Hello,

We fit out small electronics plants and need a dual-arm cobot workstation on its own cabinet. One arm solders a few joints on a circuit board, the other lays a sealant bead round a second board. An operator stands in front and swaps boards by hand. We expect to order 100 stations a year.

The board is 178 x 136 x 1.6 mm. It has four 3.3 mm holes at 166 x 124 mm, one of them moved in 12 mm along the long side. It should lie 950 to 1,100 mm above the floor. The iron must not press on it with more than 5 N, and its tip must be earthed.

Each arm must carry 5 kg, tool included, out to 800 mm from its base axis, with the load's centre up to 50 mm off the tool face. We own other tools, so the face must follow ISO 9409-1-50-4-M6. We need 150°/s at every joint and 0.2 mm repeatability.

The station is rolled between lines and must then stand firm. Parked, it may take 1.4 x 0.85 m of floor and weigh 220 kg. There is one 230 V, 10 A socket and no compressed air. The arms get flux smoke and are wiped with isopropanol, so please aim for IP54 on them.

Any emergency stop must halt both arms, and one must be within 400 mm of the board being loaded. After a stop or a mains failure, no tool may sink more than 10 mm.

We would like the build cost to stay below 30,000 euros, bought units included. How you make it and who supplies you is your choice.

Regards,
Purchasing, cell equipment

The designer's answer:

## What the arms have to hold

The shoulder is worst with the arm stretched level. The load gives 5 × 9.81 × 0.85 = 42 N m. With estimated link masses of 8.4, 2.3 and 2.6 kg at 0.21, 0.65 and 0.82 m, the arm itself adds 53 N m. The sum is 95 N m.

At wrist 1 the load's centre can lie √(95² + 132²) = 163 mm from the axis. That is 49 × 0.163 = 8.0 N m, plus about 1.3 N m for the wrist parts, so 9.3 N m.

Two joint sizes cover this: a large one for base, shoulder and elbow, and a small one for the three wrists.

## Where arms and boards stand

Both arms stand at the rear of a 1,200 x 700 plate, 500 apart, and leave the front to the operator. The farthest board corner is 555 mm from its base axis. Links of 425 and 392 mm reach it bent and leave room for the customer's other tools.

| Choice | Taken | Rejected, and why |
|---|---|---|
| Frame | slotted aluminium profile, 13.6 m at about 3 kg/m = 41 kg | welded 50 x 3 steel tube: 60 kg, and it needs a welding fixture, paint and separate panel mounts |
| Joint gear | strain wave, 101 to 1 | planetary: 3 arc minutes of backlash move the tool 0.7 mm at 800 mm |
| Holding at standstill | pin between spokes on the motor shaft | friction brake: must hold 95 / 101 = 0.94 N m at the shoulder's motor, and makes the joint longer |
| Sealant pressure | can with its own propellant, electric valve | air-fed cartridge: there is no air, and a compressor takes space and power |
| Joint housings | sand castings | milled from solid: a shoulder housing starts as a 5 kg block and mostly becomes chips |

The cost aim settles the last row. It also favours the screwed frame and flat laser-cut parts.

## One joint, two sizes

Motor, gear, brake and encoders lie round a hollow shaft, so the wires run through the middle.

| | Large | Small |
|---|---|---|
| Worst steady load | 95 N m | 9.3 N m |
| Motor × 101 × 0.8 | 1.4 → 113 N m | 0.25 → 20 N m |
| Gear, average rating | 108 N m | 11 N m |
| Peak used | 150 N m | 28 N m |

Crossed rollers in the gear carry the tilting moment. Twelve M4 screws at 4.4 kN hold a large gear: 12 × 4,400 × 0.15 × 0.051 = 404 N m by friction.

The upper tube is 100 across with a 3.5 wall. A 49 N load bends it enough to lower the tool by about 0.06 mm, so a thicker wall would gain little.

## Stopping without dropping the tool

A spring pushes a 6 mm pin between the eight spokes of a star wheel; a solenoid holds it clear. A pin that lands on a spoke is caught only by the next one, so a star can turn by the whole 45° between spokes, or 0.45° at the joint. With the load 850 mm out, the upper arm raised and forearm and wrist level, shoulder, elbow and wrist together let the tool sink about 0.0078 × (850 + (392 + 163) + 163) = 12 mm before the pins hold it; at the farthest board corner it is 0.0078 × (545 + 414 + 109) = 8 mm.

A pin that drops into a turning star would shock the gear. The star therefore slips between bronze washers at 0.17 × 220 N × 2 × 14.5 mm = 1.08 N m, or 109 N m at a large joint. That is above the 95 N m load. With gear friction it is about 156 N m, below the gear's momentary 284.

In an ordinary stop the drives brake and lift the tools 15 mm before the 48 V is cut. A mains failure needs the same lift, or the 12 mm would miss the 10 allowed, so each control box has a capacitor buffer that feeds box and arm meanwhile. The arm's fuse passes 48 × 12.5 = 600 W at most and the stop takes 0.5 s, which makes 300 J; the buffer gives 600 J. A crossed link between the control boxes makes each of the four buttons stop both arms. A hook on each teach pendant fits the top front rail's slot. Its stop then lies √(214² + 117² + 118²) = 271 mm from the board's middle. A pendant left on the side panel is too far from the left board, so the rear panel's stop button must move to the left panel, √(335² + 37² + 143²) = 366 mm from that board's middle.

## A light iron and a steady bead

A stiff arm cannot meter 5 N, so the iron rides on a ball guide with 5 mm of travel. The slide's 2.4 N weight and a soft spring press the tip with 2.6 N. With the set collar at its highest and the travel used up, this grows to about 4.4 N. A slotted arc centred on the tip lets the iron tilt by 20° while its tip stays in place.

Four pegs locate each board. One is offset by 12 mm to match the board's holes, so it fits one way only. Five rest pins carry the board under the iron.

The sealant can rides behind the dispenser plate. A regulator and a short hose feed the needle valve.

## Pieces, materials, processes

| Pieces | Material | Process at 100 stations a year | What it asks of the shape |
|---|---|---|---|
| Posts, rails | 6063-T6 profile | sawn, drilled, tapped | square ends, screws in slots |
| Top plate | 6061-T6, 15 thick | routed, drilled | gives the foot's M8 screws 12 mm of thread |
| Side and rear panels | steel DC01, 1.5 | laser, powder coat | flat, held in the slots by edge strips |
| 12 joint housings, 2 forearm bends | A356 | sand cast, milled | cored hollows, deep threads |
| Tubes, flanges | 6061-T6 | turned | round fits, radial screws |
| Rotor shafts | C45 | turned, ground | stepped journals |
| 12 caps and lids | PP | injection moulded | draft, no undercuts; resists isopropanol |
| Tool plates | mostly 6061-T6 | laser, drilled; fits milled or reamed | flat; carrier and dispenser plate sit on two dowels, in a hole and a slot |

Yearly numbers are 400 shoulder, 200 elbow and 600 wrist housings. These pay for patterns, but hardly for die-casting tools.

Bought are gears, motors, bearings, encoder parts, control boxes, pendants, mains unit, feeder, iron, valve, ball guide and levelling casters.

## Wires through turning joints

48 V, a twisted data pair and earth run from board to board through the cable tubes. A wire plate ties the lead behind each joint, so the free wires take the twist and the plugs do not. The earth wire goes on to the iron's tip. Feeder, iron and valve are fed from sockets at the tool flange, so no line hangs along the arm.

## Building and opening it

Each joint is built as a module: rear bearing, stator, rotor and gear, then flange, clutch and board. The frame is screwed together with panels, boxes and mains unit inside, then the plate goes on. The arms grow from the foot outward, each harness threaded as its joint closes. Ten radial screws join neighbouring links; a rubber band covers them at the output flanges, while those in the tubes stay open. Three or four screws release a cap for work on the drive board. The soldering head is built on the bench and goes on with three screws and two dowels.

## Check against the brief

| Target | Verdict |
|---|---|
| Board and its holes | met: 3 mm pegs for the 3.3 mm holes at 166 x 124, one 12 mm in |
| Board 950 to 1,100 high | met: 1,025 on both fixtures |
| Iron at most 5 N | to be tested: weight and spring give 4.4 N at the end of travel; the bent solder guide tube and the iron's lead can add to it |
| Tip earthed | met by an earth line of its own from box to tip; resistance to be tested |
| 5 kg out to 800 mm | met on estimated link masses: shoulder 95 of 108 N m, wrist 9.3 of 11 |
| ISO 9409-1-50-4-M6 | met: four M6 and a 6 mm dowel on a 50 circle, 31.5 recess, 63 rim |
| 150°/s | met by rating: 180°/s at all joints |
| 0.2 mm repeatability | to be tested; one motor encoder count is 0.013 mm at 850 mm |
| Rolls, then stands firm | met at rest: wheels and screw-down feet; both arms stretched one way tip it with at most 2 × 95 = 190 N m, and plate, frame and control boxes alone hold 107 × 9.81 × 0.27 = 283 N m. How far it rocks when both shoulders brake at 150 N m has to be worked out |
| 1.4 x 0.85 m | met without a guard screen: 1,275 x 754 over pendants, handles and a wheel turned outward |
| 220 kg | to be weighed with guard screen; without it, estimates give 187 to 207 kg, with 1 kg for each buffer |
| 230 V, 10 A, no air | met: 1,200 W, 5.2 A |
| IP54 on the arms | to be tested: the sliding rings have 0.2 mm of play, and need a lip seal if they leak. Caps, bands and rings resist isopropanol; the paint needs a wipe test |
| Any stop halts both arms; one within 400 mm | met while that arm's pendant hangs on the front rail: 271 mm; otherwise missed at the left board until the stop button has moved |
| Sink at most 10 mm | to be tested: after a stop or a mains failure the tool is lifted 15 mm and then sinks 12 mm at most, with the load 850 mm out, so by the sums it ends 3 mm up; clutch slip as the pin catches, and braking on the buffer, can add to the sinking |
| 30,000 euros | not costed; castings, profile frame and laser-cut plates serve it, but the whole parts list must be priced, gears and motors first |

Two needs are still missed. While its pendant is parked, the left board has no stop button within 400 mm. And nothing senses a hand under the hot iron, a risk I don't accept. A guard screen must enclose both arms, with a front door that stays locked until they stand still and the iron is out of reach; its size and weight have to be worked out, within 1.4 x 0.85 m and the 220 − 207 = 13 kg that are left.

Trade-offs I accept, except the two marked open:

- Contact is inferred from motor current and the encoders; there are no torque sensors.
- Joint limits of ±360° exist only in software, so a control fault could overtwist the wires. Open: the safety boards must watch these limits themselves, or the joints need hard stops.
- The arms can hit each other. From upright, 30° at the left shoulder alone moves its last wrist 912 × sin 30° = 456 mm across, which leaves 44 mm between the axes of wrists 76 mm thick. A narrower shoulder range wouldn't help, as with both bases turned half round they meet at the opposite angle, so only the controllers hold the arms apart: the link between the boxes tells each when the other arm is in the space they share. A control fault could still let them collide. Open: the safety boards must guard that space over two channels; the link has one each way.
- A 40 ml can lasts about 26 boards with a 2 mm bead 480 mm long.
- The castings are used without heat treatment, so their gear screws reach three diameters deep.

The model that follows doesn't yet have the guard screen or the moved stop button. Please hold its release until both are in it and the two open points are solved.

design.py (build123d, millimetres) builds the pieces and their assembly, and ends with product, the parts list, where each made piece names the folder of its shop programs. Its other words: bodies: what moves as one, the first standing still; joins: how the copies of a body hold; joints: a tree, each at 0 in the pose drawn; stops: copies that meet at the end of a range; couples: gears, screws, belts and cables; followers: pushed along until they touch; springs: their two ends; cables: drawn only; order: each copy with the way it comes from, and how far; show: about six seconds of the product at work; yearly: how many are made in a year; spec: the ratings, loads, sizes and flows of such a product; drives: what moves each axis; tools: tool points with their payload; harnesses: wires and cables with their ends, holds and runs, cut to length. Part 1 of 5:

FILE: design.py
"""Dual-arm soldering and sealant workstation: two six-axis collaborative arms on a wheeled profile cabinet."""
import functools
import math
from collections import defaultdict, namedtuple
from types import SimpleNamespace

from build123d import *


# ---------------------------------------------------------------- cabinet
WIDTH, DEPTH, FRAME_H, PLATE_T = 1200, 700, 900, 15
BAR, DOOR_BAR, BAR_CORNER, BAR_WALL = 50, 40, 3, 2.2
SLOT, SLOT_LIP, SLOT_WIDE, SLOT_DEEP, BAR_CORE = 8.2, 4.5, 20, 12.2, 6.8  # slot 8 of the usual profile systems
KEY_HOLE = 7  # lets the key through to a rail's screw
CASTER_H, CASTER_TOP, CASTER_HOLES, CASTER_IN = 82, 73, 58, 42
WHEEL_D, WHEEL_W, WHEEL_TRAIL, WHEEL_Z, PAD_OFFSET = 50, 25, 36, 27, 17
CORNER_PLATE, CORNER_T, CORNER_SCREW = 115, 10, 98
FRAME_LOW = CASTER_H + CORNER_T
FRAME_HIGH = FRAME_LOW + FRAME_H
FRAME_MID = FRAME_LOW + FRAME_H / 2
TOP = FRAME_HIGH + PLATE_T
POST_X, POST_Y, RAIL_Z = (WIDTH - BAR) / 2, (DEPTH - BAR) / 2, (FRAME_H - BAR) / 2
LONG_RAIL, SIDE_RAIL, OPENING_H = WIDTH - 2 * BAR, DEPTH - 2 * BAR, FRAME_H - 2 * BAR
BEARER_X = 175  # bearers under plate and floor
PANEL_T, INFILL_T, PANEL_IN = 1.5, 4, 11
FLOOR_T, FLOOR_LAP, FLOOR_SCREW_Y = 1.5, 15, 270
HINGE_GAP, DOOR_GAP, DOOR_SWING = 4, 3, 195
DOOR_W, DOOR_H = (LONG_RAIL - BAR) / 2 - HINGE_GAP - DOOR_GAP, OPENING_H - 2 * DOOR_GAP
DOOR_RAIL, DOOR_RAIL_Z = DOOR_W - 2 * DOOR_BAR, (DOOR_H - DOOR_BAR) / 2
INFILL_H = DOOR_RAIL_Z - DOOR_BAR
KNUCKLE, LEAF_L, LEAF_T, LEAF_SCREWS, LEAF_PLAY, HINGE_PIN, HINGE_Z = 9, 40, 3.6, 20, 0.4, 5, 330
LEAF_REACH = (BAR + KNUCKLE) / 2
HANDLE_W, HANDLE_GRIP, HANDLE_HOLES, HANDLE_OUT, HANDLE_FOOT = 22, 100, 120, 40, 5
STOP_W, STOP_H, STOP_T, STOP_Z, STOP_SCREWS, MAGNET_D = 124, 50, 3, 300, 26, 16
CABLE_HOLE = 35
CABLE_HOLES = [(sx * x, y) for sx in (-1, 1) for x, y in ((480, 130), (480, -130), (120, 214))]
EDGE_SCREWS = [(x, sy * POST_Y) for sy in (-1, 1) for x in (-POST_X / 2, 0, POST_X / 2)]
SIDE_SCREWS = [(-POST_X, 0), (POST_X, 107)]
GRID = 80
GRID_ROWS = {250: [(-520, 3), (-120, 2), (520, 1)], 170: [(-520, 3), (360, 2)], 90: [(200, 5)], 10: [(-120, 3), (200, 5)], -70: [(-120, 4), (440, 1)],
             -150: [(-520, 2), (-120, 4)], -230: [(-520, 2), (-120, 3)]}  # y: runs of (first x, count)
SPARE_M6 = [(-70, 88), (-61, 79)]  # a pair behind each foot, from its axis
SPARE_M8 = [(sx * x, y) for sx in (-1, 1) for x, y in ((547, -46), (511, -60), (454, -46), (452, 45), (44, 291), (60, 259))] + [(-40, 206)]
BOX_W, BOX_D, BOX_H, BOX_X, BOX_Y, BOX_SCREWS = 475, 268, 423, 287, -110, (400, 200)  # control boxes
BUTTON_X, BUTTON_Y, BUTTON_Z, BUTTON_HOLE = -400, -240, 882, 22.4  # the fixed stop buttons in the rear and the right panel, in 22 mm control holes
MAINS_Z, MAINS_CASE, MAINS_FLANGE, MAINS_SCREWS, MAINS_EARTH = 640, (170, 90, 70), (210, 110, 2), (192, 80), 50  # the one mains entry, in the rear panel
PENDANT, PENDANT_Y, PENDANT_SCREEN, PENDANT_KEYS, PENDANT_CORD = (290, 230, 40), 10, (220, 165, -18), 118, -80  # screen: width, height, x; x of the keys; y of the cord
PENDANT_Z, GLANDS, GLAND_THREAD, GLAND_L = {"left": 800, "right": 540}, {"left": (270, 860), "right": (215, 560)}, 16, 22  # on the right panel, by their arm
PENDANT_FOOT, PENDANT_THREADS, SCREEN_ROOM = (15, 20, 6), (200, 140), 1.5  # diameter, height, M4 stud; the four M4 in its back; round the glass
HOOK_T, HOOK_W, HOOK_Y, HOOK_EDGE = 1.5, 100, 125, 8  # a pendant's hook, bent on a radius of its thickness: y of its roof; round its screws
HOOK_THROAT, HOOK_LIP = 10, 5  # the lip passes the mouth of a slot 8, and drops behind that slot's lip
HANGER_W, HANGER_SCREWS, HANGER_LIP, HANGER_FOOT = 120, 80, 14, 20  # the ledge on which it is parked
EARTH_X, EARTH_Y, REAR_EARTH, SIDE_EARTH_Z, DOOR_EARTH = 480, 225, (340, 560), 680, (-285, 700)  # earth points; the door's lead: y on the rail, z on the door
LOCK_WASHER_T, LUG_T = 0.7, 0.8
ARM_CLIP, CORD_CLIP, STOP_CLIP = (238, 700), (440, 700), (170, 700)  # cable clips on the rear and the right panel
CLIP_T, CLIP_W, CLIP_LEG, CLIP_LEGS = 1.2, 10, 8, 2.6

# ---------------------------------------------------------------- fixtures
SOLDER_FIXTURE, SOLDER_FIXTURE_AT = (240, 150, 10), (-274, -203)
TRAY, TRAY_AT, TRAY_WALL, TRAY_FLOOR, TRAY_CORNER, TRAY_DIP = (240, 180, 26), (285, -223), 5, 10, 7, (44, 4)
FIXTURE_SCREWS, FIXTURE_DOWELS = (120, 80), 120  # under the workpiece
WORK, WORK_HOLES = (178, 136, 1.6), (166, 124)
PEG_KEY = 12  # one peg stands off the pattern, so that a board seats one way only
PEG_D, PEG_H, PEG_STEM, PEG_TIP = 8, 6, 5, 3
RESTS = [(0, 0), (0, -50), (0, 50), (-72, 0), (72, 0)]  # pins that carry the board under the iron

# ---------------------------------------------------------------- arm
BASE_X, BASE_Y = 250, 250
SHOULDER_H, SHOULDER_OUT, UPPER_ARM, FOREARM = 89.2, 135.85, 425, 392.25
WRIST_OUT, WRIST_PITCH, TOOL_FACE = 109.15, 94.65, 82.3
RATIO, JOINT_RANGE, JOINT_SPEED = 101, 360, 180
UPPER_TUBE, UPPER_WALL, UPPER_SEAT, UPPER_THROAT = 100, 3.5, 93.5, 81
FORE_TUBE, FORE_WALL = 75, 3.5
ELBOW_BRANCH, ELBOW_NECK, ELBOW_BLEND, ADAPTER_H, BEND_RISE = 104, 82, 8, 18, 62
FOOT_D, FOOT_T, FOOT_PCD, FOOT_FLOOR, BASE_SOCKET_Y = 149, 8, 132, 5, -28  # four M8 and two 8 mm dowels on a 132 circle
FOOT_SLOPE, FOOT_SCALLOP = 4.5, 15  # the rim rises toward the neck, and is milled level under each bolt
SOCKET_DROP = 25  # brings the base socket's coupling nut out under the plate
FOOT_CLIP = (36.5, 25)  # screw of the clip that holds the wires in the foot: radius, angle
TOOL_D, TOOL_STEP, TOOL_PCD, TOOL_RECESS, TOOL_ROOM = 63, 6.5, 50, 31.5, 14  # ISO 9409-1-50-4-M6
TOOL_BOARD_D, TOOL_BOARD_SCREWS, TOOL_STANDOFF, TOOL_SOCKET_Z = 55, 21, 6, 7
TOOL_BOARD_ANGLES, TOOL_BOARD_FLAT = (90, 270), 19
TOOL_PINS = ("AI2", "AI3", "DI9", "DI8", "TOOL_24V", "DO9", "DO8", "GND")  # the M8 socket, from pin 1
BUS_PINS = ("+48V", "GND", "+48V", "GND", "BUS_A", "BUS_B", "EARTH")  # the plugs from board to board, from pin 1
HEATER_PINS = ("HEATER_48V", "GND", "EARTH")  # the second socket's pins 1, 3 and 4
SOCKET_ANGLES = {"Tool": -30, "Heater": 0}  # round the flange, from below
SOCKET_SHANK = 8  # in the flange's wall
RIM_SLANT = 20
RING_ANGLES = [side * a for side in (1, -1) for a in (30, 60, 90, 120, 150)]
ALIGN_L, ALIGN_SUNK = 8, 0.3  # the alignment pin of each coupling, as thick as its screws
SPIGOT_PLAY, FIT, LEAD_IN = 0.08, 0.04, 0.5  # on the diameter: play of a spigot and of a pilot
DOWEL_PLAY, DOWEL_FLOAT = 0.02, 0.5  # a dowel that only clocks a piece lies in a slot: its play across, and its room each way along it
BEARING_GRIP, SEAT_PLAY, GLUE_PLAY, PRELOAD_GAP = 0.012, 0.012, 0.04, 1.4  # k5 on a shaft; H7 in a seat; room for retaining compound; height of a wave washer
BAND_T, BAND_GRIP, BAND_GROOVE, BAND_LIP = 1.3, 0.6, 0.7, 0.8
SLIDE_T, SLIDE_PLAY, SOCKET_PLAY = 1, 0.2, 0.35
CAP_WALL, CAP_DRAFT, CAP_BEAD, CAP_POCKET, GASKET_T, GASKET_FITTED = 2, 0.7, 1.4, 6.6, 2, 1.3
BEAD_GAP, BEAD_H = 0.3, 3.4  # the bead hides the gasket, and stops short of the machined rim, so that the cast outside never meets it
BOARD_T, STANDOFF, WIRE_PLATE_T, TIE_SLOT, TIE_BRIDGE = 1.6, 20, 1.5, (3, 1.5), 2.4
STAR_T, STAR_GAP, SPOKES, FRICTION_T, SHAFT_FLAT = 1.5, 0.8, 8, 1, 0.7  # the brake's slip clutch
PIN_D, PIN_L, PIN_BORE, PIN_CROWN, PIN_STROKE, PIN_IN = 6, 6.4, 4.2, 1, 2.5, 1  # the pin stands so much nearer to the axis than its solenoid
CUP_D, CUP_L, CUP_FLOOR, CUP_COLLAR, CUP_GRIP = 8, 7, 0.7, 0.4, 0.04  # the pin's steel guide
PIN_SPRING = (4, 0.3, CUP_COLLAR + CUP_L - CUP_FLOOR - PIN_CROWN)  # outside, wire, length with the brake released
SOLENOID_D, SOLENOID_L, SOLENOID_ROD = 12, 13, 2
HUB_END, DISC_AT, TAIL_W = 14, 12.5, 4  # behind the motor wall
HUB_PITCH, HUB_RELIEF, RETAINER_T = 0.5, 1.1, 1  # the encoder hub is the clutch's nut
HUB_SEAT, PILOT_STEP, PILOT_PLAY = 7.8, 1, 0.006  # the shaft's shoulder behind the motor wall, its step down to the ground pilot, and that pilot's play in the hub

# Joint modules. z runs along the axis toward the output, x along the branch, from where the two axes cross.
# land: the diameter to which the output flange keeps its full thickness, inside the sliding ring.
# cones: how many of the two disc springs' cones add up, 1 if they are nested and 2 if they stand rim to rim.
# ties: x, y and heading of the lead from the tube and of that from the branch; plate: the wire plate's bars, through places and posts (by their angle).
LARGE = SimpleNamespace(
    d=117, wall=4, end=60.5, rim=-41, branch=116, neck=60, spigot=107, spigot_l=11, throat=93, blend=4, reach=SHOULDER_OUT - 60, band=11.5, m=4,
    gear=110, gear_boss=90, gear_pcd=102, gear_screws=12, out=85, out_pcd=77, teeth=64, pilot=56,  # size 25 strain wave gear
    face=59, land=104, gear_top=51, seat=28, gear_back=25, wave_z=39, ledge=15.5,
    stator=85, stack=13, coil=5.5, stator_bore=63, rotor_bore=51, stator_rim=2.2, stack_z=4.5, barrel=93,
    bearing=(25, 37, 7), seal=(28, 37, 4), tube=20, tube_bore=17, tail=27, wall_front=-3, wall_back=-12,
    retainer=(47, 54), star=70, spoke=(5, 3), friction=33, clutch=(39.6, 25.5, 0.5), cones=1, cone=0.2, solenoid=(37, 180),
    hub=33, disc=52, lines=1000, optic=(24, 90), magnet=35, poles=(32, 1.5), sensor=(15.3, 180),
    window=(-36, 10, 50), lead=(9, 40, -20), post_r=48, posts=(55, -55, 115, -115), board=104, flats=(-44, 41), pegs=[],
    ties=[(13, 0, 0), (36, 22, 0)], plate_w=8, plate=[[(36, 22), 55, (11, 30), (13, 0), -55]],
    ring_screw=10, gear_screw=35, out_screw=12, name="large", rated=108, peak=150)  # the motor gives 1.4 x 101 x 0.8 = 113 N m, the gear bears 108
SMALL = SimpleNamespace(
    d=76, wall=3.4, end=41.5, rim=-27, branch=75, neck=39, spigot=68.5, spigot_l=9.3, throat=58, blend=2.5, reach=WRIST_PITCH - 39, band=10.5, m=3,
    gear=70, gear_boss=54, gear_pcd=64, gear_screws=8, out=50, out_pcd=44, teeth=36, pilot=34,  # size 14 strain wave gear
    face=41, land=58, gear_top=35, seat=20, gear_back=17.5, wave_z=27, ledge=10,
    stator=50, stack=8, coil=4, stator_bore=35, rotor_bore=26, stator_rim=1.6, stack_z=3.5, barrel=57,
    bearing=(17, 26, 5), seal=(20, 26, 4), tube=12, tube_bore=10, tail=18, wall_front=-2.5, wall_back=-9.5,
    retainer=(32.4, 38.5), star=41, spoke=(3.2, 2.4), friction=22, clutch=(27.7, 17.3, 0.4), cones=2, cone=0.2, solenoid=(22.5, 140),
    hub=23, disc=32, lines=600, optic=(14.4, 60), magnet=24, poles=(16, 2), sensor=(10.2, 90),
    window=(-23, 6, 30), lead=(6, 24, 18), post_r=28.5, posts=(60, -60, 180), board=66, flats=(-34, 27), pegs=[(16.5, 9.8), (21.5, 9.8)],
    ties=[(0, 10, 90), (21.5, 0, 0)], plate_w=5, plate=[[180, (-12, 10), (0, 10), (10, 12.5), (21.5, 12.5), (21.5, 0), -60], [(14, 12.5), 60]],
    ring_screw=8, gear_screw=25, out_screw=10, name="small", rated=11, peak=28)  # the motor gives 20 N m, the gear bears 11
LID = SimpleNamespace(top=-56, edge=5, slanted=True, notch=0, standoffs=[(15, 10), (15, 10), (10,), (10,)])  # the wire plate lies between two standoffs
ELBOW_CAP = SimpleNamespace(top=-73, edge=11, slanted=False, notch=0, standoffs=[(15, 10), (15, 10), (25,), (25,)])
WRIST_CAP = SimpleNamespace(top=-54, edge=9, slanted=False, notch=12, standoffs=[(10, 6)] * 3)
FOREARM_OUT = WRIST_OUT - WRIST_PITCH
BEND_REACH = SHOULDER_OUT - FOREARM_OUT - LARGE.reach
UPPER_TUBE_L = UPPER_ARM - LARGE.neck - ADAPTER_H - ELBOW_NECK
FORE_TUBE_L = FOREARM - BEND_RISE - SMALL.neck
TOOL_FLANGE_L = TOOL_FACE - SMALL.reach
# Round sections of the forearm bend: (x, z) of the inner and of the outer side.
BEND_SKIN = [((BEND_REACH, 58), (BEND_REACH, -58)), ((43, 58.2), (27, -57)), ((41, 58.6), (6, -50)), ((39.4, 59.2), (-16, -33)),
             ((38.3, 60), (-31, -6)), ((37.7, 61), (-37, 27)), ((37.5, BEND_RISE), (-37.5, BEND_RISE))]
BEND_ROOM = [((41.5, 53.5), (41.5, -53.7)), ((39.5, 53.7), (27, -52.7)), ((37.5, 54.2), (8, -46.2)), ((35.8, 55), (-12.8, -30.2)),
             ((34.4, 55.9), (-27, -4.6)), ((33.5, 56.9), (-32.8, 27.3)), ((33, 58), (-33.3, 58))]

# ---------------------------------------------------------------- tools: x right, y up, z out of the tool face
ADAPTER, ADAPTER_SCREWS, TOOL_PLATE_T = (64, 68, 10), 18, 6
TOOL_FRONT = ADAPTER[2] + TOOL_PLATE_T
ADAPTER_DOWELS, CARRIER_SCREWS = [(10, -29), (-10, 29)], [(-26, 27), (-26, -27), (26, 27)]  # the screws lie round the feeder, so the head comes off whole
CARRIER = [(-45, 34), (-45, -20), (-38, -28), (-38, -63), (-15, -63), (-15, -34), (88, -34), (88, -14), (104, -14), (126, -37), (146, -37),
           (153, 8), (153, 19), (88, 19), (88, 34)]
SHELF, SHELF_X, SHELF_SCREWS = (80, 35), 45, 50
FEEDER, FEEDER_HEAD = ((8, 89), (-36, 18), 64), ((-18, 8), (-58, 20), 66)  # x from and to, y from and to, depth
FEEDER_CORNER, FEEDER_KNOB = 7, (25, 56)  # the knob under it sets the tip's temperature: x, depth
LEVER_PIN, LEVER_PIN_D, LEVER_PIN_L = (3, 4), 4, 8
FEEDER_SCREWS, FEEDER_LEAD, FEEDER_SIGNAL, IRON_SOCKET = [(48, 8), (80, 8), (80, -26)], (54, -18), (-5, -46), (-8, 30)  # leads: x, y; socket: x, z
SPOOL_AT, SPOOL_D, SPOOL_L, SPOOL_CORE, SPOOL_CHEEK, SPINDLE_D, SPINDLE_COLLAR = (136, -25), 70, 66, 30, 2.5, 12, 2
DRAG_WASHER_T, DRAG_SPRING = 1, (16.5, 1, 8.3)  # 6 N, so that the wire comes off the spool with 1.1 to 2.5 N
DRAG_SLEEVE = (14, 9)  # it centres the spring, and lets the spool shift by no more than 0.3
TIP, IRON_Z, IRON_D, IRON_TRAVEL = (-64, -128), 40, 14, 5
ARC_R, ARC_W, ARC_SLOT, ARC_SWEEP, KNOB_ANGLE, KNOB_D, KNOB_H = 180, 18, 6.03, 39, 16, 36, 16
RUNNERS = (-3, 19)  # two 6 mm dowels in the milled slot keep the tip within 0.1 of the arc's centre
IRON_TILT = ARC_SWEEP - RUNNERS[1]
TICK_R, TICK_L, TICK_W, TICK_STEP = 186, 3.5, 0.3, 2  # read at the slide plate's edge
ARC_SCREWS = [(-39, 26), (-39, 2)]
SLIDE_X, BLOCK_Y, BLOCK_DEEP, BLOCK_CORNER, CLAMP_CORNER = (-87, -46), (32, 60), 36, 2, 2
BLOCK_SCREWS = [(-51.5, 37), (-79, 37)]
ROD_X, ROD_D, ROD_COLLAR, ROD_SPRING = -79, 7, (-34, 0), (9.5, 0.6, 24)
# The slide weighs 2.4 N, so the tip presses with 2.6 N, and with 3.0 N when it has given 3. Moved up the rod by 8 at most, the set collar adds 1.1 N.
SET_COLLAR = (12, 8)  # DIN 705 A 7
RAIL, RAIL_AT, RAIL_PITCH = (9, 75, 6.5), (-68, -6.5), 20  # a size 9 miniature ball guide carries the iron; iron and rod pass the block with room
CARRIAGE, CARRIAGE_Y, CARRIAGE_SCREWS = (20, 39.9, 10), -9, (15, 16)
SADDLE, SADDLE_T, CLAMP_SCREWS = ((-80, -48.5), (-50, 4)), 4, (20, 8, -63.5)  # screws: their pattern and its x
CLAMP_H, CLAMP_DEEP, HOLDER_Y, HOLDER_H, HOLDER_W, NOZZLE_TILT, NOZZLE_L = 14, 20, -96, 12, 31, 35, 52
NOZZLE_MOUTH, NOZZLE_AIM = 12, 0.9  # the mouth stays 4.7 clear of the iron; the wire meets pad and tip together
BACK_PLATE_W, BACK_PLATE_Y, VALVE_Z, VALVE_NOSE, NEEDLE_Y, VALVE_LEAD_Y, BUSH_D = 36, (-110, 40), 27, 12, -132, -44, 15
VALVE_CLAMP, VALVE_CLAMP_Y, VALVE_SCREWS, VALVE_STAND, VALVE_CROWN = (34, 15, 1), -102.5, 24, VALVE_Z - TOOL_FRONT, 8  # clamp: width, length, slit
VALVE_INLET = (-17, -87)  # the end of its hose fitting
VALVE_COIL, COIL_THREAD, STROKE_THREAD = (-62, -14), (12, 7), (6, 8)  # the coil screws onto the valve and the knob into the coil: diameter, length
CAN_D, CAN_Y, CAN_THREAD, CAN_CLIPS, CAN_CLIP_W, CAN_CLIP_T, CAN_STAND = 35, (-108, -52), (8, 5), (-62, -98), 14, 0.6, 8  # the sealant rides behind the plate
CAN_Z, CAN_NECK = ADAPTER[2] - CAN_STAND - CAN_D / 2, CAN_Y[0] - 2
REGULATOR, REGULATOR_OUTLET, SEALANT_WAY = (24, 28, 12), (-17, -117), 3  # under the can: width, depth, height; the end of its hose fitting; its bore
SWITCH_D, SWITCH_L, SWITCH_THREAD, SWITCH_BACK = 9, 14, (5, 4), 11  # the pressure switch stands so far behind the regulator's outlet

# ---------------------------------------------------------------- standard threads and heads
PITCH = {2: 0.4, 3: 0.5, 4: 0.7, 5: 0.8, 6: 1, 8: 1.25}
CLEAR = {3: 3.4, 4: 4.5, 5: 5.5, 6: 6.6, 8: 9}
CAP_HEAD = {3: (5.5, 2.5), 4: (7, 3), 5: (8.5, 4), 6: (10, 5), 8: (13, 6)}  # ISO 4762: head, key
BUTTON_HEAD = {3: (5.7, 2), 4: (7.6, 2.5), 5: (9.5, 3), 6: (10.5, 4), 8: (14, 5)}  # ISO 7380
SUNK_HEAD = 2.24  # ISO 10642, times the thread
UP = (Align.CENTER, Align.CENTER, Align.MIN)
DOWN, RISE = (0, 0, -1), (0, 0, 1)


# ================================================================ features
Bore = namedtuple("Bore", "at along d depth tap thread pitch sink ream", defaults=(0, 0, 0, 0, False))  # depth: to the drill's tip
DowelSlot = namedtuple("DowelSlot", "at toward d through")  # toward: the round fit that centres the piece; d: the dowel


def polar(r, angle, z=0):
    return (r * math.cos(math.radians(angle)), r * math.sin(math.radians(angle)), z)


def circle_of(pcd, count, z, start=0):
    return [polar(pcd / 2, start + k * 360 / count, z) for k in range(count)]


def corners(w, h, x=0, y=0):
    return [(x + sx * w / 2, y + sy * h / 2) for sx, sy in ((-1, -1), (1, -1), (1, 1), (-1, 1))]


def plain(at, along, d, through):
    return Bore(at, along, d, through + 0.3 * d + 0.5)


def sunk(at, along, m, through):
    return plain(at, along, CLEAR[m], through)._replace(sink=SUNK_HEAD * m)


def reamed(at, along, d, length):
    return Bore(at, along, d, length + 0.3 * d + 0.8, ream=True)


def tapped(at, along, m, length, pitch=0):
    pitch = pitch or PITCH[m]
    core = round(m - pitch + 0.001, 1)
    return Bore(at, along, core, length + 2 * pitch + 0.3 * core, m, length, pitch)


def drill(bores):
    """Cuts drilled, tapped, reamed and countersunk holes into the part that is being built."""
    tools = []
    for b in bores:
        r = b.d / 2
        wall = b.tap / 2 or r
        thread = [(wall, b.thread)] if b.tap else []
        mouth = [(wall, b.sink / 2 - wall), (b.sink / 2 + 0.3, -0.3)] if b.sink else [(wall, -0.3)]
        outline = [(0, -0.3), (0, b.depth), (r, b.depth - 0.6 * r), *thread, *mouth]
        face = Face(Wire.make_polygon([(x, 0, z) for x, z in outline]))
        tools.append(Plane(b.at, z_dir=b.along) * Rot(0, 0, 30) * Solid.revolve(face, 360, Axis.Z))
    add(tools, mode=Mode.SUBTRACT)


def chamfered(points):
    """A closed outline; a third number at a corner is its chamfer."""
    out = []
    for before, point, after in zip(points[-1:] + points[:-1], points, points[1:] + points[:1]):
        if len(point) == 2:
            out.append(point)
            continue
        for other in (before, after):
            share = point[2] / math.dist(point[:2], other[:2])
            out.append((point[0] + (other[0] - point[0]) * share, point[1] + (other[1] - point[1]) * share))
    return out


def outline(points, plane=Plane.XY):
    return Face(Wire.make_polygon([plane.from_local_coords(p) for p in chamfered(points)]))


def spin(profile, axis=Axis.Z, mode=Mode.ADD):
    """Revolves a half section (radius, height) into the part that is being built."""
    across = Vector(1, 0, 0) if abs(axis.direction.X) < 0.5 else Vector(0, 0, 1)
    plane = Plane(axis.position, x_dir=across, z_dir=across.cross(axis.direction))
    revolve(outline(profile, plane), axis, mode=mode)


def turned(profile, bores=()):
    with BuildPart() as piece:
        spin(profile)
        if bores:
            drill(bores)
    return piece.part


def ring(bore, outside, low, high):
    return [(bore / 2, low), (outside / 2, low), (outside / 2, high), (bore / 2, high)]


def block(xs, ys, zs, mode=Mode.ADD):
    with Locations((sum(xs) / 2, sum(ys) / 2, sum(zs) / 2)):
        Box(xs[1] - xs[0], ys[1] - ys[0], zs[1] - zs[0], mode=mode)


def rounded(w, h, r):
    with BuildSketch() as flat:
        RectangleRounded(w, h, r)
    return flat.sketch


def dowel_slot_sketch(slot):
    """It points at the round fit, so it only clocks the piece, and the distance between the two need not match."""
    at, centre = Vector(slot.at[:2]), Vector(slot.toward[:2])
    with BuildSketch() as flat:
        SlotCenterPoint(at, at + (centre - at).normalized() * DOWEL_FLOAT, slot.d + DOWEL_PLAY)
    return flat.sketch


def cut_slot(slot):
    """Cuts a dowel's slot through the part that is being built."""
    extrude(dowel_slot_sketch(slot), slot.through, dir=RISE, mode=Mode.SUBTRACT)


def cut_plate(sketch, thickness, bores=(), slot=None):
    with BuildPart() as plate:
        extrude(sketch, thickness, dir=RISE)
        if bores:
            drill(bores)
        if slot:
            cut_slot(slot)
    return plate.part


# ================================================================ cabinet
@functools.cache
def bar_section(side):
    half, shoulder = side / 2, SLOT_WIDE / 2
    flank = [(SLOT / 2, half + 1), (SLOT / 2, half - SLOT_LIP), (shoulder, half - SLOT_LIP), (shoulder, half - 8), (shoulder + 8 - SLOT_DEEP, half - SLOT_DEEP)]
    slot = [(-x, y) for x, y in flank] + flank[::-1]
    near, far = shoulder + BAR_WALL, half - BAR_WALL
    toward_core = [(near, 16), (5.2, 9), (9, 5.2), (16, near)] if side == BAR else [(near, near)]
    void = [(far, near), (far, far - 1), (far - 1, far), (near, far), *toward_core]
    with BuildSketch() as section:
        RectangleRounded(side, side, BAR_CORNER)
        with PolarLocations(0, 4):
            Polygon(*slot, align=None, mode=Mode.SUBTRACT)
            Polygon(*void, align=None, mode=Mode.SUBTRACT)
        Circle(BAR_CORE / 2, mode=Mode.SUBTRACT)
    return section.sketch


def end_threads(length):
    return [tapped((0, 0, s * length / 2), (0, 0, -s), 8, 19) for s in (-1, 1)]


def key_holes(side, along_x=(), along_y=()):
    return ([plain((side / 2, 0, z), (-1, 0, 0), KEY_HOLE, side - SLOT_DEEP) for z in along_x]
            + [plain((0, side / 2, z), (0, -1, 0), KEY_HOLE, side - SLOT_DEEP) for z in along_y])


# Each bar lies along z about its middle: section, length, holes.
BARS = {"post": (BAR, FRAME_H, key_holes(BAR, (-RAIL_Z, RAIL_Z), (-RAIL_Z, RAIL_Z)) + end_threads(FRAME_H)),
        "long_rail": (BAR, LONG_RAIL, key_holes(BAR, (-BEARER_X, BEARER_X), (0,)) + end_threads(LONG_RAIL)),
        "side_rail": (BAR, SIDE_RAIL, end_threads(SIDE_RAIL)),
        "centre_post": (BAR, OPENING_H, end_threads(OPENING_H)),
        "door_stile": (DOOR_BAR, DOOR_H, key_holes(DOOR_BAR, (-DOOR_RAIL_Z, 0, DOOR_RAIL_Z))),
        "door_rail": (DOOR_BAR, DOOR_RAIL, end_threads(DOOR_RAIL))}


def profile_bar(side, length, bores):
    with BuildPart() as bar:
        extrude(Pos(0, 0, -length / 2) * bar_section(side), length, dir=RISE)
        drill(bores)
    return bar.part


def make_post():
    return profile_bar(*BARS["post"])


def make_long_rail():
    return profile_bar(*BARS["long_rail"])


def make_side_rail():
    return profile_bar(*BARS["side_rail"])


def make_centre_post():
    return profile_bar(*BARS["centre_post"])


def make_door_stile():
    return profile_bar(*BARS["door_stile"])


def make_door_rail():
    return profile_bar(*BARS["door_rail"])


BASES = [(-BASE_X, BASE_Y), (BASE_X, BASE_Y)]
FIXTURES = [SOLDER_FIXTURE_AT, TRAY_AT]
PLATE_SCREWS = corners(2 * POST_X, 2 * POST_Y) + EDGE_SCREWS + SIDE_SCREWS
PLATE_WINDOWS = CABLE_HOLES + [(x, y + BASE_SOCKET_Y) for x, y in BASES]
PLATE_COUNTERBORE, PLATE_EDGE = (14, 8.6), 1
EDGE_BREAK = 0.4  # on the plate's lower edge, and at the mouths of its cable holes, counterbores and threads


def top_plate_bores():
    m6 = [(x + k * GRID, y) for y, runs in GRID_ROWS.items() for x, count in runs for k in range(count)]
    m6 += [p for at in FIXTURES for p in corners(*FIXTURE_SCREWS, *at)] + [(x + u, y + v) for x, y in BASES for u, v in SPARE_M6]
    m8 = SPARE_M8 + [(x + u, y + v) for x, y in BASES for u, v, _ in circle_of(FOOT_PCD, 4, 0, 45)]
    return ([plain((*p, PLATE_T), DOWN, CLEAR[8], PLATE_T) for p in PLATE_SCREWS]
            + [tapped((*p, PLATE_T), DOWN, m, PLATE_T + 3)._replace(sink=m + 2 * EDGE_BREAK) for m, places in ((6, m6), (8, m8)) for p in places]
            + [tapped((s * EARTH_X, EARTH_Y, 0), RISE, 6, 10) for s in (-1, 1)]
            + [reamed((x + s * FOOT_PCD / 2, y, PLATE_T), DOWN, 8, 9) for x, y in BASES for s in (-1, 1)]
            + [reamed((x + s * FIXTURE_DOWELS / 2, y, PLATE_T), DOWN, 6, 9) for x, y in FIXTURES for s in (-1, 1)])


def top_plate_sketch():
    return rounded(WIDTH, DEPTH, BAR_CORNER)


def make_top_plate():
    with BuildPart() as plate:
        extrude(top_plate_sketch(), PLATE_T)
        chamfer(plate.edges().group_by(Axis.Z)[-1], PLATE_EDGE)
        with Locations(*PLATE_WINDOWS):
            Hole(CABLE_HOLE / 2)
        with Locations(*[(*p, PLATE_T - PLATE_COUNTERBORE[1]) for p in PLATE_SCREWS]):
            Cylinder(PLATE_COUNTERBORE[0] / 2, PLATE_T, align=UP, mode=Mode.SUBTRACT)
        underside, *_, face = plate.faces().sort_by(Axis.Z)
        chamfer([*underside.edges(), *[edge for mouth in face.inner_wires() for edge in mouth.edges()]], EDGE_BREAK)
        drill(top_plate_bores())
    return plate.part


def panel_sketch(w, h, holes=()):
    with BuildSketch() as flat:
        RectangleRounded(w + 2 * PANEL_IN, h + 2 * PANEL_IN, 2)
        for across, height, d in holes:
            with Locations((across, height - FRAME_MID)):
                Circle(d / 2, mode=Mode.SUBTRACT)
    return flat.sketch


def make_left_panel():
    return cut_plate(panel_sketch(SIDE_RAIL, OPENING_H), PANEL_T)


def make_right_panel():
    holes = [(BUTTON_Y, BUTTON_Z, BUTTON_HOLE), (*STOP_CLIP, CLEAR[4]), *[(*p, GLAND_THREAD + 0.3) for p in GLANDS.values()]]
    holes += [(PENDANT_Y + u, z + v, CLEAR[4]) for z in PENDANT_Z.values() for u, v in HANGER_HOLES]
    return cut_plate(panel_sketch(SIDE_RAIL, OPENING_H, holes), PANEL_T)


def make_rear_panel():
    screwed = [*corners(*MAINS_SCREWS, 0, MAINS_Z), *[(s * x, z) for x, z in (ARM_CLIP, CORD_CLIP) for s in (-1, 1)]]
    with BuildSketch() as flat:
        add(panel_sketch(LONG_RAIL, OPENING_H, [(BUTTON_X, BUTTON_Z, BUTTON_HOLE), *[(*p, CLEAR[4]) for p in screwed]]))
        with Locations((0, MAINS_Z - FRAME_MID)):
            RectangleRounded(MAINS_CASE[0] + 1, MAINS_CASE[1] + 1, 3, mode=Mode.SUBTRACT)
    return cut_plate(flat.sketch, PANEL_T)


def make_door_infill():
    return cut_plate(panel_sketch(DOOR_RAIL, INFILL_H), INFILL_T)


def make_edge_strip(w, h, thickness):
    with BuildPart() as strip:
        Box(w + 2 * SLOT_DEEP, h + 2 * SLOT_DEEP, SLOT)
        Box(w, h, SLOT, mode=Mode.SUBTRACT)
        Box(w + 2 * PANEL_IN, h + 2 * PANEL_IN, thickness, mode=Mode.SUBTRACT)
    return strip.part


FLOOR_SCREWS = corners(2 * BEARER_X, 2 * FLOOR_SCREW_Y)


def make_floor_panel():
    with BuildSketch() as flat:
        RectangleRounded(LONG_RAIL + 2 * FLOOR_LAP, SIDE_RAIL - 4, 3)
        with Locations(*FLOOR_SCREWS, *[p for s in (-1, 1) for p in corners(*BOX_SCREWS, s * BOX_X, BOX_Y)]):
            Circle(CLEAR[6] / 2, mode=Mode.SUBTRACT)
    return cut_plate(flat.sketch, FLOOR_T)


CORNER_SCREWS = [(BAR / 2, BAR / 2), (CORNER_SCREW, BAR / 2), (BAR / 2, CORNER_SCREW)]


def caster_plate_sketch():
    with BuildSketch() as flat:
        Polygon((0, 0), (CORNER_PLATE, 0), (CORNER_PLATE, BAR), (BAR, CORNER_PLATE), (0, CORNER_PLATE), align=None)
        fillet(flat.vertices(), BAR_CORNER)
    return flat.sketch


def caster_plate_bores():
    return ([sunk((*p, 0), RISE, 8, CORNER_T) for p in CORNER_SCREWS]
            + [tapped((*p, 0), RISE, 6, CORNER_T + 2) for p in corners(CASTER_HOLES, CASTER_HOLES, CASTER_IN, CASTER_IN)])


def make_caster_plate():
    return cut_plate(caster_plate_sketch(), CORNER_T, caster_plate_bores())


def make_caster_top():
    with BuildPart() as top:
        with BuildSketch(Plane.XY.offset(CASTER_H - 4)):
            RectangleRounded(CASTER_TOP, CASTER_TOP, 6)
            with GridLocations(CASTER_HOLES, CASTER_HOLES, 2, 2):
                Circle(CLEAR[6] / 2, mode=Mode.SUBTRACT)
        extrude(amount=4)
        spin([(0, 63), (12, 63), (12, 66), (7, 66), (7, 71), (31, 71), (31, CASTER_H - 4), (0, CASTER_H - 4)])  # ball race and king pin
    return top.part


def make_caster_body():
    with BuildPart() as body:
        with BuildSketch(Plane.XZ):
            Polygon((-46, 26), (4, 22), (WHEEL_TRAIL, 16), (WHEEL_TRAIL + 12, 26), (WHEEL_TRAIL + 8, 52), (32, 71), (-34, 71), (-46, 52), align=None)
        extrude(amount=35, both=True)
        with BuildSketch():
            flank = [(-46, 16), (-24, 22), (-10, 34), (10, 34), (24, 22), (50, 18)]  # narrowed toward both ends to let the bolts in
            Polygon(*[(x, -y) for x, y in flank], *flank[::-1], align=None)
        extrude(amount=CASTER_H, mode=Mode.INTERSECT)
        with Locations((WHEEL_TRAIL, 0, WHEEL_Z)):
            Cylinder(WHEEL_D / 2 + 3, WHEEL_W + 0.4, rotation=(90, 0, 0), mode=Mode.SUBTRACT)
            Cylinder(4, 44, rotation=(90, 0, 0))
        block((-50, -8), (-40, 40), (36, 48), Mode.SUBTRACT)  # window of the thumb wheel
        with Locations((-PAD_OFFSET, 0, 36)):
            Cylinder(23.5, 12, align=UP, mode=Mode.SUBTRACT)
            Cylinder(6, 44, mode=Mode.SUBTRACT)
        spin([(0, 62.9), (12.1, 62.9), (12.1, 66.05), (7.05, 66.05), (7.05, 73), (0, 73)], mode=Mode.SUBTRACT)
    return body.part


def make_caster_foot():
    with BuildPart() as foot:
        spin([(0, 0), (25, 0, 1.5), (25, 10), (19, 17), (6, 18), (6, 36), (23, 36), (23, 47), (6, 47), (6, 56), (0, 56)])
        with Locations((0, 0, 42)), PolarLocations(24, 10):
            Cylinder(4, 14, mode=Mode.SUBTRACT)
    return foot.part


def make_caster_wheel():
    half = WHEEL_W / 2
    return turned([(4.05, -half), (9, -half), (10, 2 - half), (18, 2 - half), (19, -half), (WHEEL_D / 2, -half, 2), (WHEEL_D / 2, half, 2),
                   (19, half), (18, half - 2), (10, half - 2), (9, half), (4.05, half)])


def hinge_leaf_sketch():
    with BuildSketch() as section:
        Circle(KNUCKLE / 2)
        with Locations((-HINGE_GAP / 2, 0)):
            Rectangle(LEAF_T, LEAF_REACH + 11, align=(Align.MIN, Align.MIN))
    return section.sketch


def hinge_leaf_bores():
    return ([sunk((LEAF_T - HINGE_GAP / 2, LEAF_REACH, s * LEAF_SCREWS / 2), (-1, 0, 0), 4, LEAF_T) for s in (-1, 1)]
            + [reamed((0, 0, LEAF_L / 2), DOWN, HINGE_PIN, LEAF_L)])


def make_hinge_leaf():
    return cut_plate(Pos(0, 0, -LEAF_L / 2) * hinge_leaf_sketch(), LEAF_L, hinge_leaf_bores())


def hinge_pin_profile():
    r = (HINGE_PIN - 0.06) / 2
    return [(0, 12 - LEAF_L), (r, 12 - LEAF_L, LEAD_IN), (r, LEAF_L), (4, LEAF_L), (4, LEAF_L + 2, LEAD_IN), (0, LEAF_L + 2)]


def make_hinge_pin():
    return turned(hinge_pin_profile())


def make_handle():
    grip, foot = HANDLE_GRIP / 2, HANDLE_HOLES / 2 + 9
    with BuildPart() as handle:
        with BuildSketch(Plane.XZ) as side:
            Polygon((-foot, 0), (9 - grip, 0), (9 - grip, HANDLE_OUT - 10), (grip - 9, HANDLE_OUT - 10), (grip - 9, 0), (foot, 0), (foot, HANDLE_FOOT), (grip, HANDLE_FOOT),
                    (grip, HANDLE_OUT), (-grip, HANDLE_OUT), (-grip, HANDLE_FOOT), (-foot, HANDLE_FOOT), align=None)
            fillet([v for v in side.vertices() if v.Y > HANDLE_FOOT + 1], 4)
        extrude(amount=HANDLE_W / 2, both=True)
        with GridLocations(HANDLE_HOLES, 0, 2, 1):
            Hole(CLEAR[6] / 2)
    return handle.part


def make_door_stop():
    with BuildSketch() as flat:
        RectangleRounded(STOP_W, STOP_H, 5)
        with GridLocations(0, STOP_SCREWS, 1, 2):
            Circle(CLEAR[6] / 2, mode=Mode.SUBTRACT)
    return cut_plate(flat.sketch, STOP_T)


def make_door_magnet():
    high = (BAR - DOOR_BAR) / 2
    return turned([(2.25, 0), (MAGNET_D / 2, 0), (MAGNET_D / 2, high), (4.48, high), (4.48, high - 1), (2.25, high - 3.23)])


def make_control_box():
    with BuildPart() as box:
        Box(BOX_W, BOX_D, BOX_H - 45, align=UP)
        fillet(box.edges().filter_by(Axis.Y), 14)
        with BuildSketch(Plane.XZ.offset(BOX_D / 2)):  # seam of the door
            with Locations((0, (BOX_H - 45) / 2)):
                RectangleRounded(BOX_W - 20, BOX_H - 65, 8)
                RectangleRounded(BOX_W - 26, BOX_H - 71, 5, mode=Mode.SUBTRACT)
        extrude(amount=-3, mode=Mode.SUBTRACT)
        with Locations((-BOX_W / 2, 0, 150), (BOX_W / 2, 0, 150)):  # fan filters
            Box(6, 130, 130, mode=Mode.SUBTRACT)
        block((-80, 80), (-12, 12), (BOX_H - 45, BOX_H))  # handle
        block((-60, 60), (-13, 13), (BOX_H - 45, BOX_H - 15), Mode.SUBTRACT)
        with GridLocations(*BOX_SCREWS, 2, 2):
            Cylinder(3, 14, align=UP, mode=Mode.SUBTRACT)
        for (x, z), d in BOX_SOCKETS.values():
            with Locations((x, BOX_D / 2, z)):
                Cylinder(d / 2, 2 * BOX_SOCKET_OUT, rotation=(90, 0, 0))
    return box.part


BOX_SOCKETS, BOX_SOCKET_OUT = {"arm": ((0, 280), 20), "mains": ((0, 116), 36), "stop": ((120, 320), 16), "link": ((-120, 320), 16), "pendant": ((180, 220), 16)}, 8  # on the back: (x, z), size


def make_mains_unit():
    (wide, high, deep), front = MAINS_CASE, MAINS_FLANGE[2]
    with BuildPart() as unit:
        extrude(rounded(*MAINS_FLANGE[:2], 5), front)
        extrude(rounded(wide, high, 3), -deep)
        with BuildSketch(Plane.XY.offset(front)), Locations((-58, -5)):  # IEC 60320 C14
            Polygon((-12.3, -3.3), (12.3, -3.3), (12.3, 8.3), (7.3, 13.3), (-7.3, 13.3), (-12.3, 8.3), align=None)
            with Locations((-7, 3), (7, 3), (0, 7)):
                Rectangle(2, 4, mode=Mode.SUBTRACT)
        extrude(amount=-16.5, mode=Mode.SUBTRACT)
        block((-24, 24), (-24, 24), (front, front + 6))  # the main switch's plate
        block((40, 76), (-22.5, 22.5), (front, front + 4))  # the breaker and its lever
        block((44, 72), (2, 8), (front + 4, front + 12))
        with GridLocations(*MAINS_SCREWS, 2, 2):
            Hole(CLEAR[4] / 2)
        with Locations((0, 0, -deep)), GridLocations(2 * MAINS_EARTH, 0, 2, 1):
            Cylinder(3, 12, align=UP, mode=Mode.SUBTRACT)
    return unit.part


def make_mains_knob():
    with BuildPart() as knob:
        spin([(0, 0), (20, 0), (20, 6, 1), (0, 6)])
        extrude(rounded(9, 38, 3), 16)
        with Locations((0, 12, 11)):
            Cylinder(3, 10, rotation=(0, 90, 0), mode=Mode.SUBTRACT)  # for a padlock
    return knob.part


PENDANT_STOP = (PENDANT_KEYS, 70)


def make_pendant():
    (wide, high, deep), (*screen, screen_x) = PENDANT, PENDANT_SCREEN
    with BuildPart() as pendant:
        extrude(rounded(wide, high, 18), deep)
        fillet(pendant.edges().group_by(Axis.Z)[-1], 6)
        extrude(Pos(screen_x, 0, deep) * rounded(*(side + 2 * SCREEN_ROOM for side in screen), 3), -2, mode=Mode.SUBTRACT)
        with Locations((*PENDANT_STOP, deep)):
            Hole(8, 10)
        with Locations(*corners(*PENDANT_THREADS)):
            Cylinder(2, PENDANT_FOOT[2] + 2, align=UP, mode=Mode.SUBTRACT)
        with Locations(*[(PENDANT_KEYS, y, deep) for y in (20, -15, -50)]):  # power, start, pause
            Cylinder(8, 2, align=UP)
    return pendant.part


def make_pendant_screen():
    return cut_plate(rounded(*PENDANT_SCREEN[:2], 2), 1)


def make_pendant_stop():
    return turned([(0, -8), (8, -8), (8, 0), (11, 0), (11, 5), (7, 6), (7, 10), (15, 11), (15, 17), (10, 20), (0, 20)])


def make_pendant_foot():
    d, high, stud = PENDANT_FOOT
    return turned([(0, 0), (d / 2, 0, 1), (d / 2, high), (2, high), (2, high + stud), (0, high + stud)])


# Hook and hanger: y runs up from the pendant's middle, and z away from the face that each is screwed to. A way is the middle line of the sheet, as (y, z).
HOOK_HOLES, HOOK_LOW, HOOK_OUT = corners(*PENDANT_THREADS)[2:], PENDANT_THREADS[1] / 2 - HOOK_EDGE, HOOK_THROAT + 1.5 * HOOK_T
HOOK_WAY = [(HOOK_LOW, HOOK_T / 2), (HOOK_Y + HOOK_T / 2, HOOK_T / 2), (HOOK_Y + HOOK_T / 2, HOOK_OUT), (HOOK_Y - HOOK_LIP, HOOK_OUT)]
HANGER_STEP, HANGER_OUT = HOOK_Y - HANGER_LIP, PENDANT_FOOT[1] - HOOK_OUT + 2 * HOOK_T
HANGER_WAY = [(HANGER_STEP - HANGER_FOOT, HOOK_T / 2), (HANGER_STEP, HOOK_T / 2), (HANGER_STEP, HANGER_OUT), (HOOK_Y, HANGER_OUT)]
HANGER_HOLES = [(s * HANGER_SCREWS / 2, HANGER_STEP - HANGER_FOOT + HOOK_EDGE) for s in (-1, 1)]


def bent_strip(points, wide):
    with BuildPart() as strip:
        with BuildLine(Plane.YZ) as path:
            FilletPolyline(*points, radius=1.5 * HOOK_T)
        with BuildSketch(Plane((0, *points[0]), x_dir=(1, 0, 0), z_dir=(0, 1, 0))):
            Rectangle(wide, HOOK_T)
        sweep(path=path.line)
    return strip.part


def hook_plate_sketch():
    reach, high = PENDANT_THREADS[0] / 2 + HOOK_EDGE, HOOK_LOW + 2 * HOOK_EDGE
    side = [(reach, HOOK_LOW), (reach, high), (HOOK_W / 2, HOOK_Y - 2 * HOOK_EDGE)]
    with BuildSketch() as flat:
        Polygon(*side, *[(-x, y) for x, y in side[::-1]], align=None)
        fillet([v for v in flat.vertices() if v.Y < high + 1], HOOK_EDGE / 2)
    return flat.sketch


def make_pendant_hook():
    with BuildPart() as hook:
        add(bent_strip(HOOK_WAY, HOOK_W))
        extrude(hook_plate_sketch(), HOOK_T, dir=RISE)
        with Locations(*HOOK_HOLES):
            Hole(CLEAR[4] / 2)
    return hook.part


def make_pendant_hanger():
    with BuildPart() as hanger:
        add(bent_strip(HANGER_WAY, HANGER_W))
        with Locations(*HANGER_HOLES):
            Hole(CLEAR[4] / 2)
    return hanger.part


def make_cable_gland():
    with BuildPart() as gland:
        with BuildSketch():
            RegularPolygon(9.5, 6, major_radius=False)
        extrude(amount=4)
        spin([(0, -8), (GLAND_THREAD / 2, -8), (GLAND_THREAD / 2, 7), (9.5, 7), (9.5, GLAND_L, 4), (0, GLAND_L)])
        spin([(0, -8), (5, -8), (5, 10), (3, 12), (3, GLAND_L), (0, GLAND_L)], mode=Mode.SUBTRACT)
    return gland.part


def make_earth_stud():
    return turned([(0, 0), (3.75, 0), (3.75, 1), (3, 1), (3, 10, 0.5), (0, 10)])


def make_earth_lock_washer():
    return turned(ring(6.4, 11, 0, LOCK_WASHER_T))  # without its teeth


def make_stop_button():
    return turned([(0, -38), (10, -38), (10, -12), (11, -12), (11, 0), (15, 0), (15, 10), (8, 12), (8, 18), (20, 20), (20, 28), (14, 32), (0, 33)])


def make_slot_nut(m):
    with BuildPart() as nut:
        with BuildSketch(Plane.YZ.offset(-8)):
            Polygon((-6.75, 0), (-6.75, -4), (-4.35, -6.4), (4.35, -6.4), (6.75, -4), (6.75, 0), (3.9, 0), (3.9, 1.2), (-3.9, 1.2), (-3.9, 0), align=None)
        extrude(amount=22)
        with Locations((11.65, 0, -7.7)):
            Cone(0.6, 1.7, 1.4, align=UP)  # sprung ball
        Hole(m / 2)
    return nut.part


def make_hammer_nut():
    with BuildPart() as nut:
        with BuildSketch():
            RectangleRounded(SLOT - 0.5, 16, 1.5)
        extrude(amount=-3.4)
        Cylinder((SLOT - 0.5) / 2 - 0.1, 1.5, align=UP)
        Hole(2)
    return nut.part


# ================================================================ fixtures
PEGS = [(x + PEG_KEY * (k == 0), y) for k, (x, y) in enumerate(corners(*WORK_HOLES))]

def fixture_bores(floor, rests=()):
    return [sunk((*p, floor), DOWN, 6, floor) for p in corners(*FIXTURE_SCREWS)] + [reamed((*p, floor), DOWN, PEG_STEM, floor) for p in (*PEGS, *rests)]


def fixture_dowels(floor):
    """The reamed hole for the first dowel, and the slot for the second."""
    hole = reamed((-FIXTURE_DOWELS / 2, 0, floor), DOWN, 6, floor)
    return hole, DowelSlot((FIXTURE_DOWELS / 2, 0, floor), hole.at, hole.d, floor)


def solder_fixture_sketch():
    return rounded(*SOLDER_FIXTURE[:2], 3)


def tray_sketch():
    return rounded(*TRAY[:2], 3)


def make_solder_fixture():
    thick = SOLDER_FIXTURE[2]
    hole, slot = fixture_dowels(thick)
    return cut_plate(solder_fixture_sketch(), thick, [*fixture_bores(thick, RESTS), hole], slot)


def make_sealant_fixture():
    (w, d, h), (dip_w, dip) = TRAY, TRAY_DIP
    hole, slot = fixture_dowels(TRAY_FLOOR)
    with BuildPart() as tray:
        extrude(tray_sketch(), h)
        with BuildSketch(Plane.XY.offset(TRAY_FLOOR)):
            RectangleRounded(w - 2 * TRAY_WALL, d - 2 * TRAY_WALL, TRAY_CORNER)
        extrude(amount=h, mode=Mode.SUBTRACT)
        for plane in (Plane.XZ, Plane.YZ):
            with BuildSketch(plane):
                Polygon((-dip_w / 2, h - dip), (dip_w / 2, h - dip), (dip_w / 2 + dip, h), (-dip_w / 2 - dip, h), align=None)
            extrude(amount=w, both=True, mode=Mode.SUBTRACT)
        drill([*fixture_bores(TRAY_FLOOR), hole])
        cut_slot(slot)
    return tray.part


def peg_stem():
    stem = (PEG_STEM - GLUE_PLAY) / 2
    return [(0, -8), (stem, -8, LEAD_IN), (stem, 0), (PEG_D / 2, 0)]


def rest_pin_profile():
    return [*peg_stem(), (PEG_D / 2, PEG_H, 2), (0, PEG_H)]


def make_rest_pin():
    return turned(rest_pin_profile())


def peg_profile():
    return [*peg_stem(), (PEG_D / 2, PEG_H), (PEG_TIP / 2, PEG_H), (PEG_TIP / 2, PEG_H + 2.5, LEAD_IN), (0, PEG_H + 2.5)]


def make_peg():
    return turned(peg_profile())


def make_workpiece():
    with BuildSketch() as flat:
        RectangleRounded(*WORK[:2], 2)
        with Locations(*PEGS):
            Circle(PEG_TIP / 2 + 0.15, mode=Mode.SUBTRACT)
    return cut_plate(flat.sketch, WORK[2])


# ================================================================ joint housings, caps and links
def rim_plane(height, behind=0):
    """The slanted plane of a housing's rear rim, or one so far behind it; it faces the output."""
    slant = math.radians(RIM_SLANT)
    return Plane((0, 0, height), x_dir=(math.cos(slant), 0, -math.sin(slant)), z_dir=(math.sin(slant), 0, math.cos(slant))).offset(-behind)


def radial(d, z, plane=Plane.XY):
    """Where the ten screws of an interface enter a diameter, and their ways in."""
    return [(tuple(plane.from_local_coords(polar(d / 2, a, z))), tuple(plane.from_local_coords(polar(-1, a)) - plane.origin)) for a in RING_ANGLES]


def spigot_threads(j, d, throat, z, plane=Plane.XY, pin_side=1):
    """With the seat of the alignment pin."""
    through = (d - throat) / 2 + 1.5
    return ([tapped(at, way, j.m, through) for at, way in radial(d, z, plane)]
            + [reamed(tuple(plane.from_local_coords((pin_side * d / 2, 0, z))), tuple(-pin_side * plane.x_dir), j.m, through - 1)])


def skirt_holes(j, d, z):
    return [sunk(at, way, j.m, 4) for at, way in radial(d, z)]


def notch_size(j):
    """Width, and depth to the centre of its round end."""
    return j.m + FIT, j.spigot_l / 2 + 0.3


def notch(j, r, mouth):
    """Cuts the alignment pin's notch into a skirt that ends at z = mouth, where its outside has x = r."""
    wide, deep = notch_size(j)
    with BuildSketch(Plane.YZ.offset(r)) as slot, Locations((0, mouth)):
        SlotCenterToCenter(2 * deep, wide, rotation=90)
    extrude(slot.sketch, 6, both=True, mode=Mode.SUBTRACT)


BRANCH_PLANE = Plane((0, 0, 0), x_dir=(0, 0, 1), z_dir=(1, 0, 0))
Branch = namedtuple("Branch", "d neck spigot throat blend")
HOUSINGS = {"shoulder": (LARGE, Branch(LARGE.branch, LARGE.neck, LARGE.spigot, LARGE.throat, LARGE.blend)),
            "elbow": (LARGE, Branch(ELBOW_BRANCH, ELBOW_NECK, UPPER_SEAT, UPPER_THROAT, ELBOW_BLEND)),
            "wrist": (SMALL, Branch(SMALL.branch, SMALL.neck, SMALL.spigot, SMALL.throat, SMALL.blend))}
HOUSING_SEATS = (1, 2, 4)  # the steps that are fits, and have a lead-in


def housing_steps(j):
    """The machined bores from the output end inward, as (diameter, floor): gear, its pilot, stator, windings, bearing, shaft."""
    return [(j.gear + 0.4, j.seat), (j.gear_boss, j.gear_back - 1), (j.stator + 0.05, j.stack_z), (j.stator - j.stator_rim, j.wall_front),
            (j.bearing[1] + SEAT_PLAY, j.wall_front - j.bearing[2]), (j.bearing[1] - 3, j.wall_back)]


def pin_place(j, z):
    return polar(j.solenoid[0] - PIN_IN, j.solenoid[1], z)


def retainer_screws(j, z):
    return circle_of(j.retainer[0], 3, z, j.solenoid[1] + 60)


def housing_bores(j, branch):
    (lead_d, *lead), wall = j.lead, j.wall_front - j.wall_back  # the motor's leads go straight back through the wall, ahead of the stator as it slides in
    return ([tapped(p, DOWN, j.m, j.seat - j.ledge + 2.2) for p in circle_of(j.gear_pcd, j.gear_screws, j.seat, 180 / j.gear_screws)]
            + [tapped(polar(j.post_r, a, j.wall_back), RISE, 3, 7) for a in j.posts] + [tapped(p, RISE, 3, wall + 1) for p in retainer_screws(j, j.wall_back)]
            + [reamed(pin_place(j, j.wall_back), RISE, CUP_D, wall), plain(polar(*lead, j.wall_back), RISE, lead_d, wall + 1)]
            + spigot_threads(j, branch.spigot, branch.throat, branch.neck + j.spigot_l / 2, BRANCH_PLANE))


def housing_bay(j, back=0):
    """What the rear core leaves hollow: the electronics bay, and the ring round the motor barrel with its ribs, which have draft."""
    inner, floor = j.d / 2 - j.wall, j.wall_back - back
    lean = (j.ledge - j.wall_back) * math.tan(math.radians(1))
    with BuildPart() as bay:
        spin([(0, -120), (inner, -120), (inner, j.wall_back), (inner - lean, j.ledge, 2), (j.barrel / 2 + lean, j.ledge, 2), (j.barrel / 2, floor), (0, floor)])
        with BuildSketch(Plane.XY.offset(floor)):
            for angle in j.posts:
                with Locations(Rot(0, 0, angle) * Pos(j.post_r + 2, 0)):
                    Rectangle(14, 7)
        extrude(amount=j.end, taper=-1, mode=Mode.SUBTRACT)
    return bay.part


def housing_branch_room(j, branch):
    """What the side core leaves hollow: the branch and its cable window."""
    (low, high, wide), inner = j.window, branch.d / 2 - j.wall - 0.5
    with BuildPart() as side:
        spin([(0, 0), (inner, 0), (inner, branch.neck - 8), (branch.throat / 2, branch.neck - 3), (branch.throat / 2, 200), (0, 200)], Axis.X)
        Cylinder(j.d / 2 + 0.5, 300, mode=Mode.SUBTRACT)
        with BuildSketch(Plane.YZ), Locations((0, (low + high) / 2)):
            RectangleRounded(wide, high - low, 6)
        extrude(amount=j.d / 2 + 1)
        Cylinder(j.d / 2 - j.wall - 1, 300, mode=Mode.SUBTRACT)
    return side.part


def housing_tee(j, branch):
    """Barrel and branch with the blend between them, longer than they end up."""
    with BuildPart() as tee:
        Cylinder(j.d / 2, 2 * j.d, rotation=(0, 0, 180))
        spin(ring(0, branch.d, 0, 1.2 * j.d), Axis.X)
        fillet(tee.edges().filter_by(GeomType.BSPLINE), branch.blend)
    return tee.part


def housing(j, branch):
    tip, fit = branch.neck + j.spigot_l, (branch.spigot - SPIGOT_PLAY) / 2
    bores, top = [(0, j.end + 1)], j.end + 1
    for k, (d, floor) in enumerate(housing_steps(j)):
        bores += [(d / 2, top, LEAD_IN) if k in HOUSING_SEATS else (d / 2, top), (d / 2, floor)]
        top = floor
    with BuildPart() as shell:
        add(housing_tee(j, branch))
        split(bisect_by=Plane.XY.offset(j.end), keep=Keep.BOTTOM)
        split(bisect_by=Plane.YZ.offset(branch.neck), keep=Keep.BOTTOM)
        spin([(0, branch.neck), (fit, branch.neck), (fit, tip, LEAD_IN), (0, tip)], Axis.X)
        split(bisect_by=rim_plane(j.rim))
        add(housing_bay(j), mode=Mode.SUBTRACT)
        add(housing_branch_room(j, branch), mode=Mode.SUBTRACT)
        spin(bores[:-1] + [(bores[-1][0], top - 1), (0, top - 1)], mode=Mode.SUBTRACT)
        drill(housing_bores(j, branch))
    return shell.part


def make_shoulder_housing():
    return housing(*HOUSINGS["shoulder"])


def make_elbow_housing():
    return housing(*HOUSINGS["elbow"])


def make_wrist_housing():
    return housing(*HOUSINGS["wrist"])


def drafted(r, at, low, high):
    """Half section of a cone with the caps' draft, of radius r at one height; it widens toward the output."""
    slope = math.tan(math.radians(CAP_DRAFT))
    return [(0, low), (r + (low - at) * slope, low), (r + (high - at) * slope, high), (0, high)]


def cap_dome(j, cap, inset):
    with BuildPart() as dome:
        spin(drafted(j.d / 2 - 0.2 - inset, j.rim, -110 if cap.slanted else cap.top + inset, 5))
        if cap.slanted:
            split(bisect_by=rim_plane(cap.top, -inset))
        fillet(dome.faces().filter_by(GeomType.PLANE).sort_by(Axis.Z)[0].edges(), cap.edge - inset)
    return dome.part


def board_top(j):
    return j.wall_back - STANDOFF - BOARD_T


def cap_seats(j, cap):
    """The tops of the standoffs that a cap is screwed to."""
    return [polar(j.post_r, a, board_top(j) - sum(tiers) - (len(tiers) - 1) * WIRE_PLATE_T) for a, tiers in zip(j.posts, cap.standoffs)]
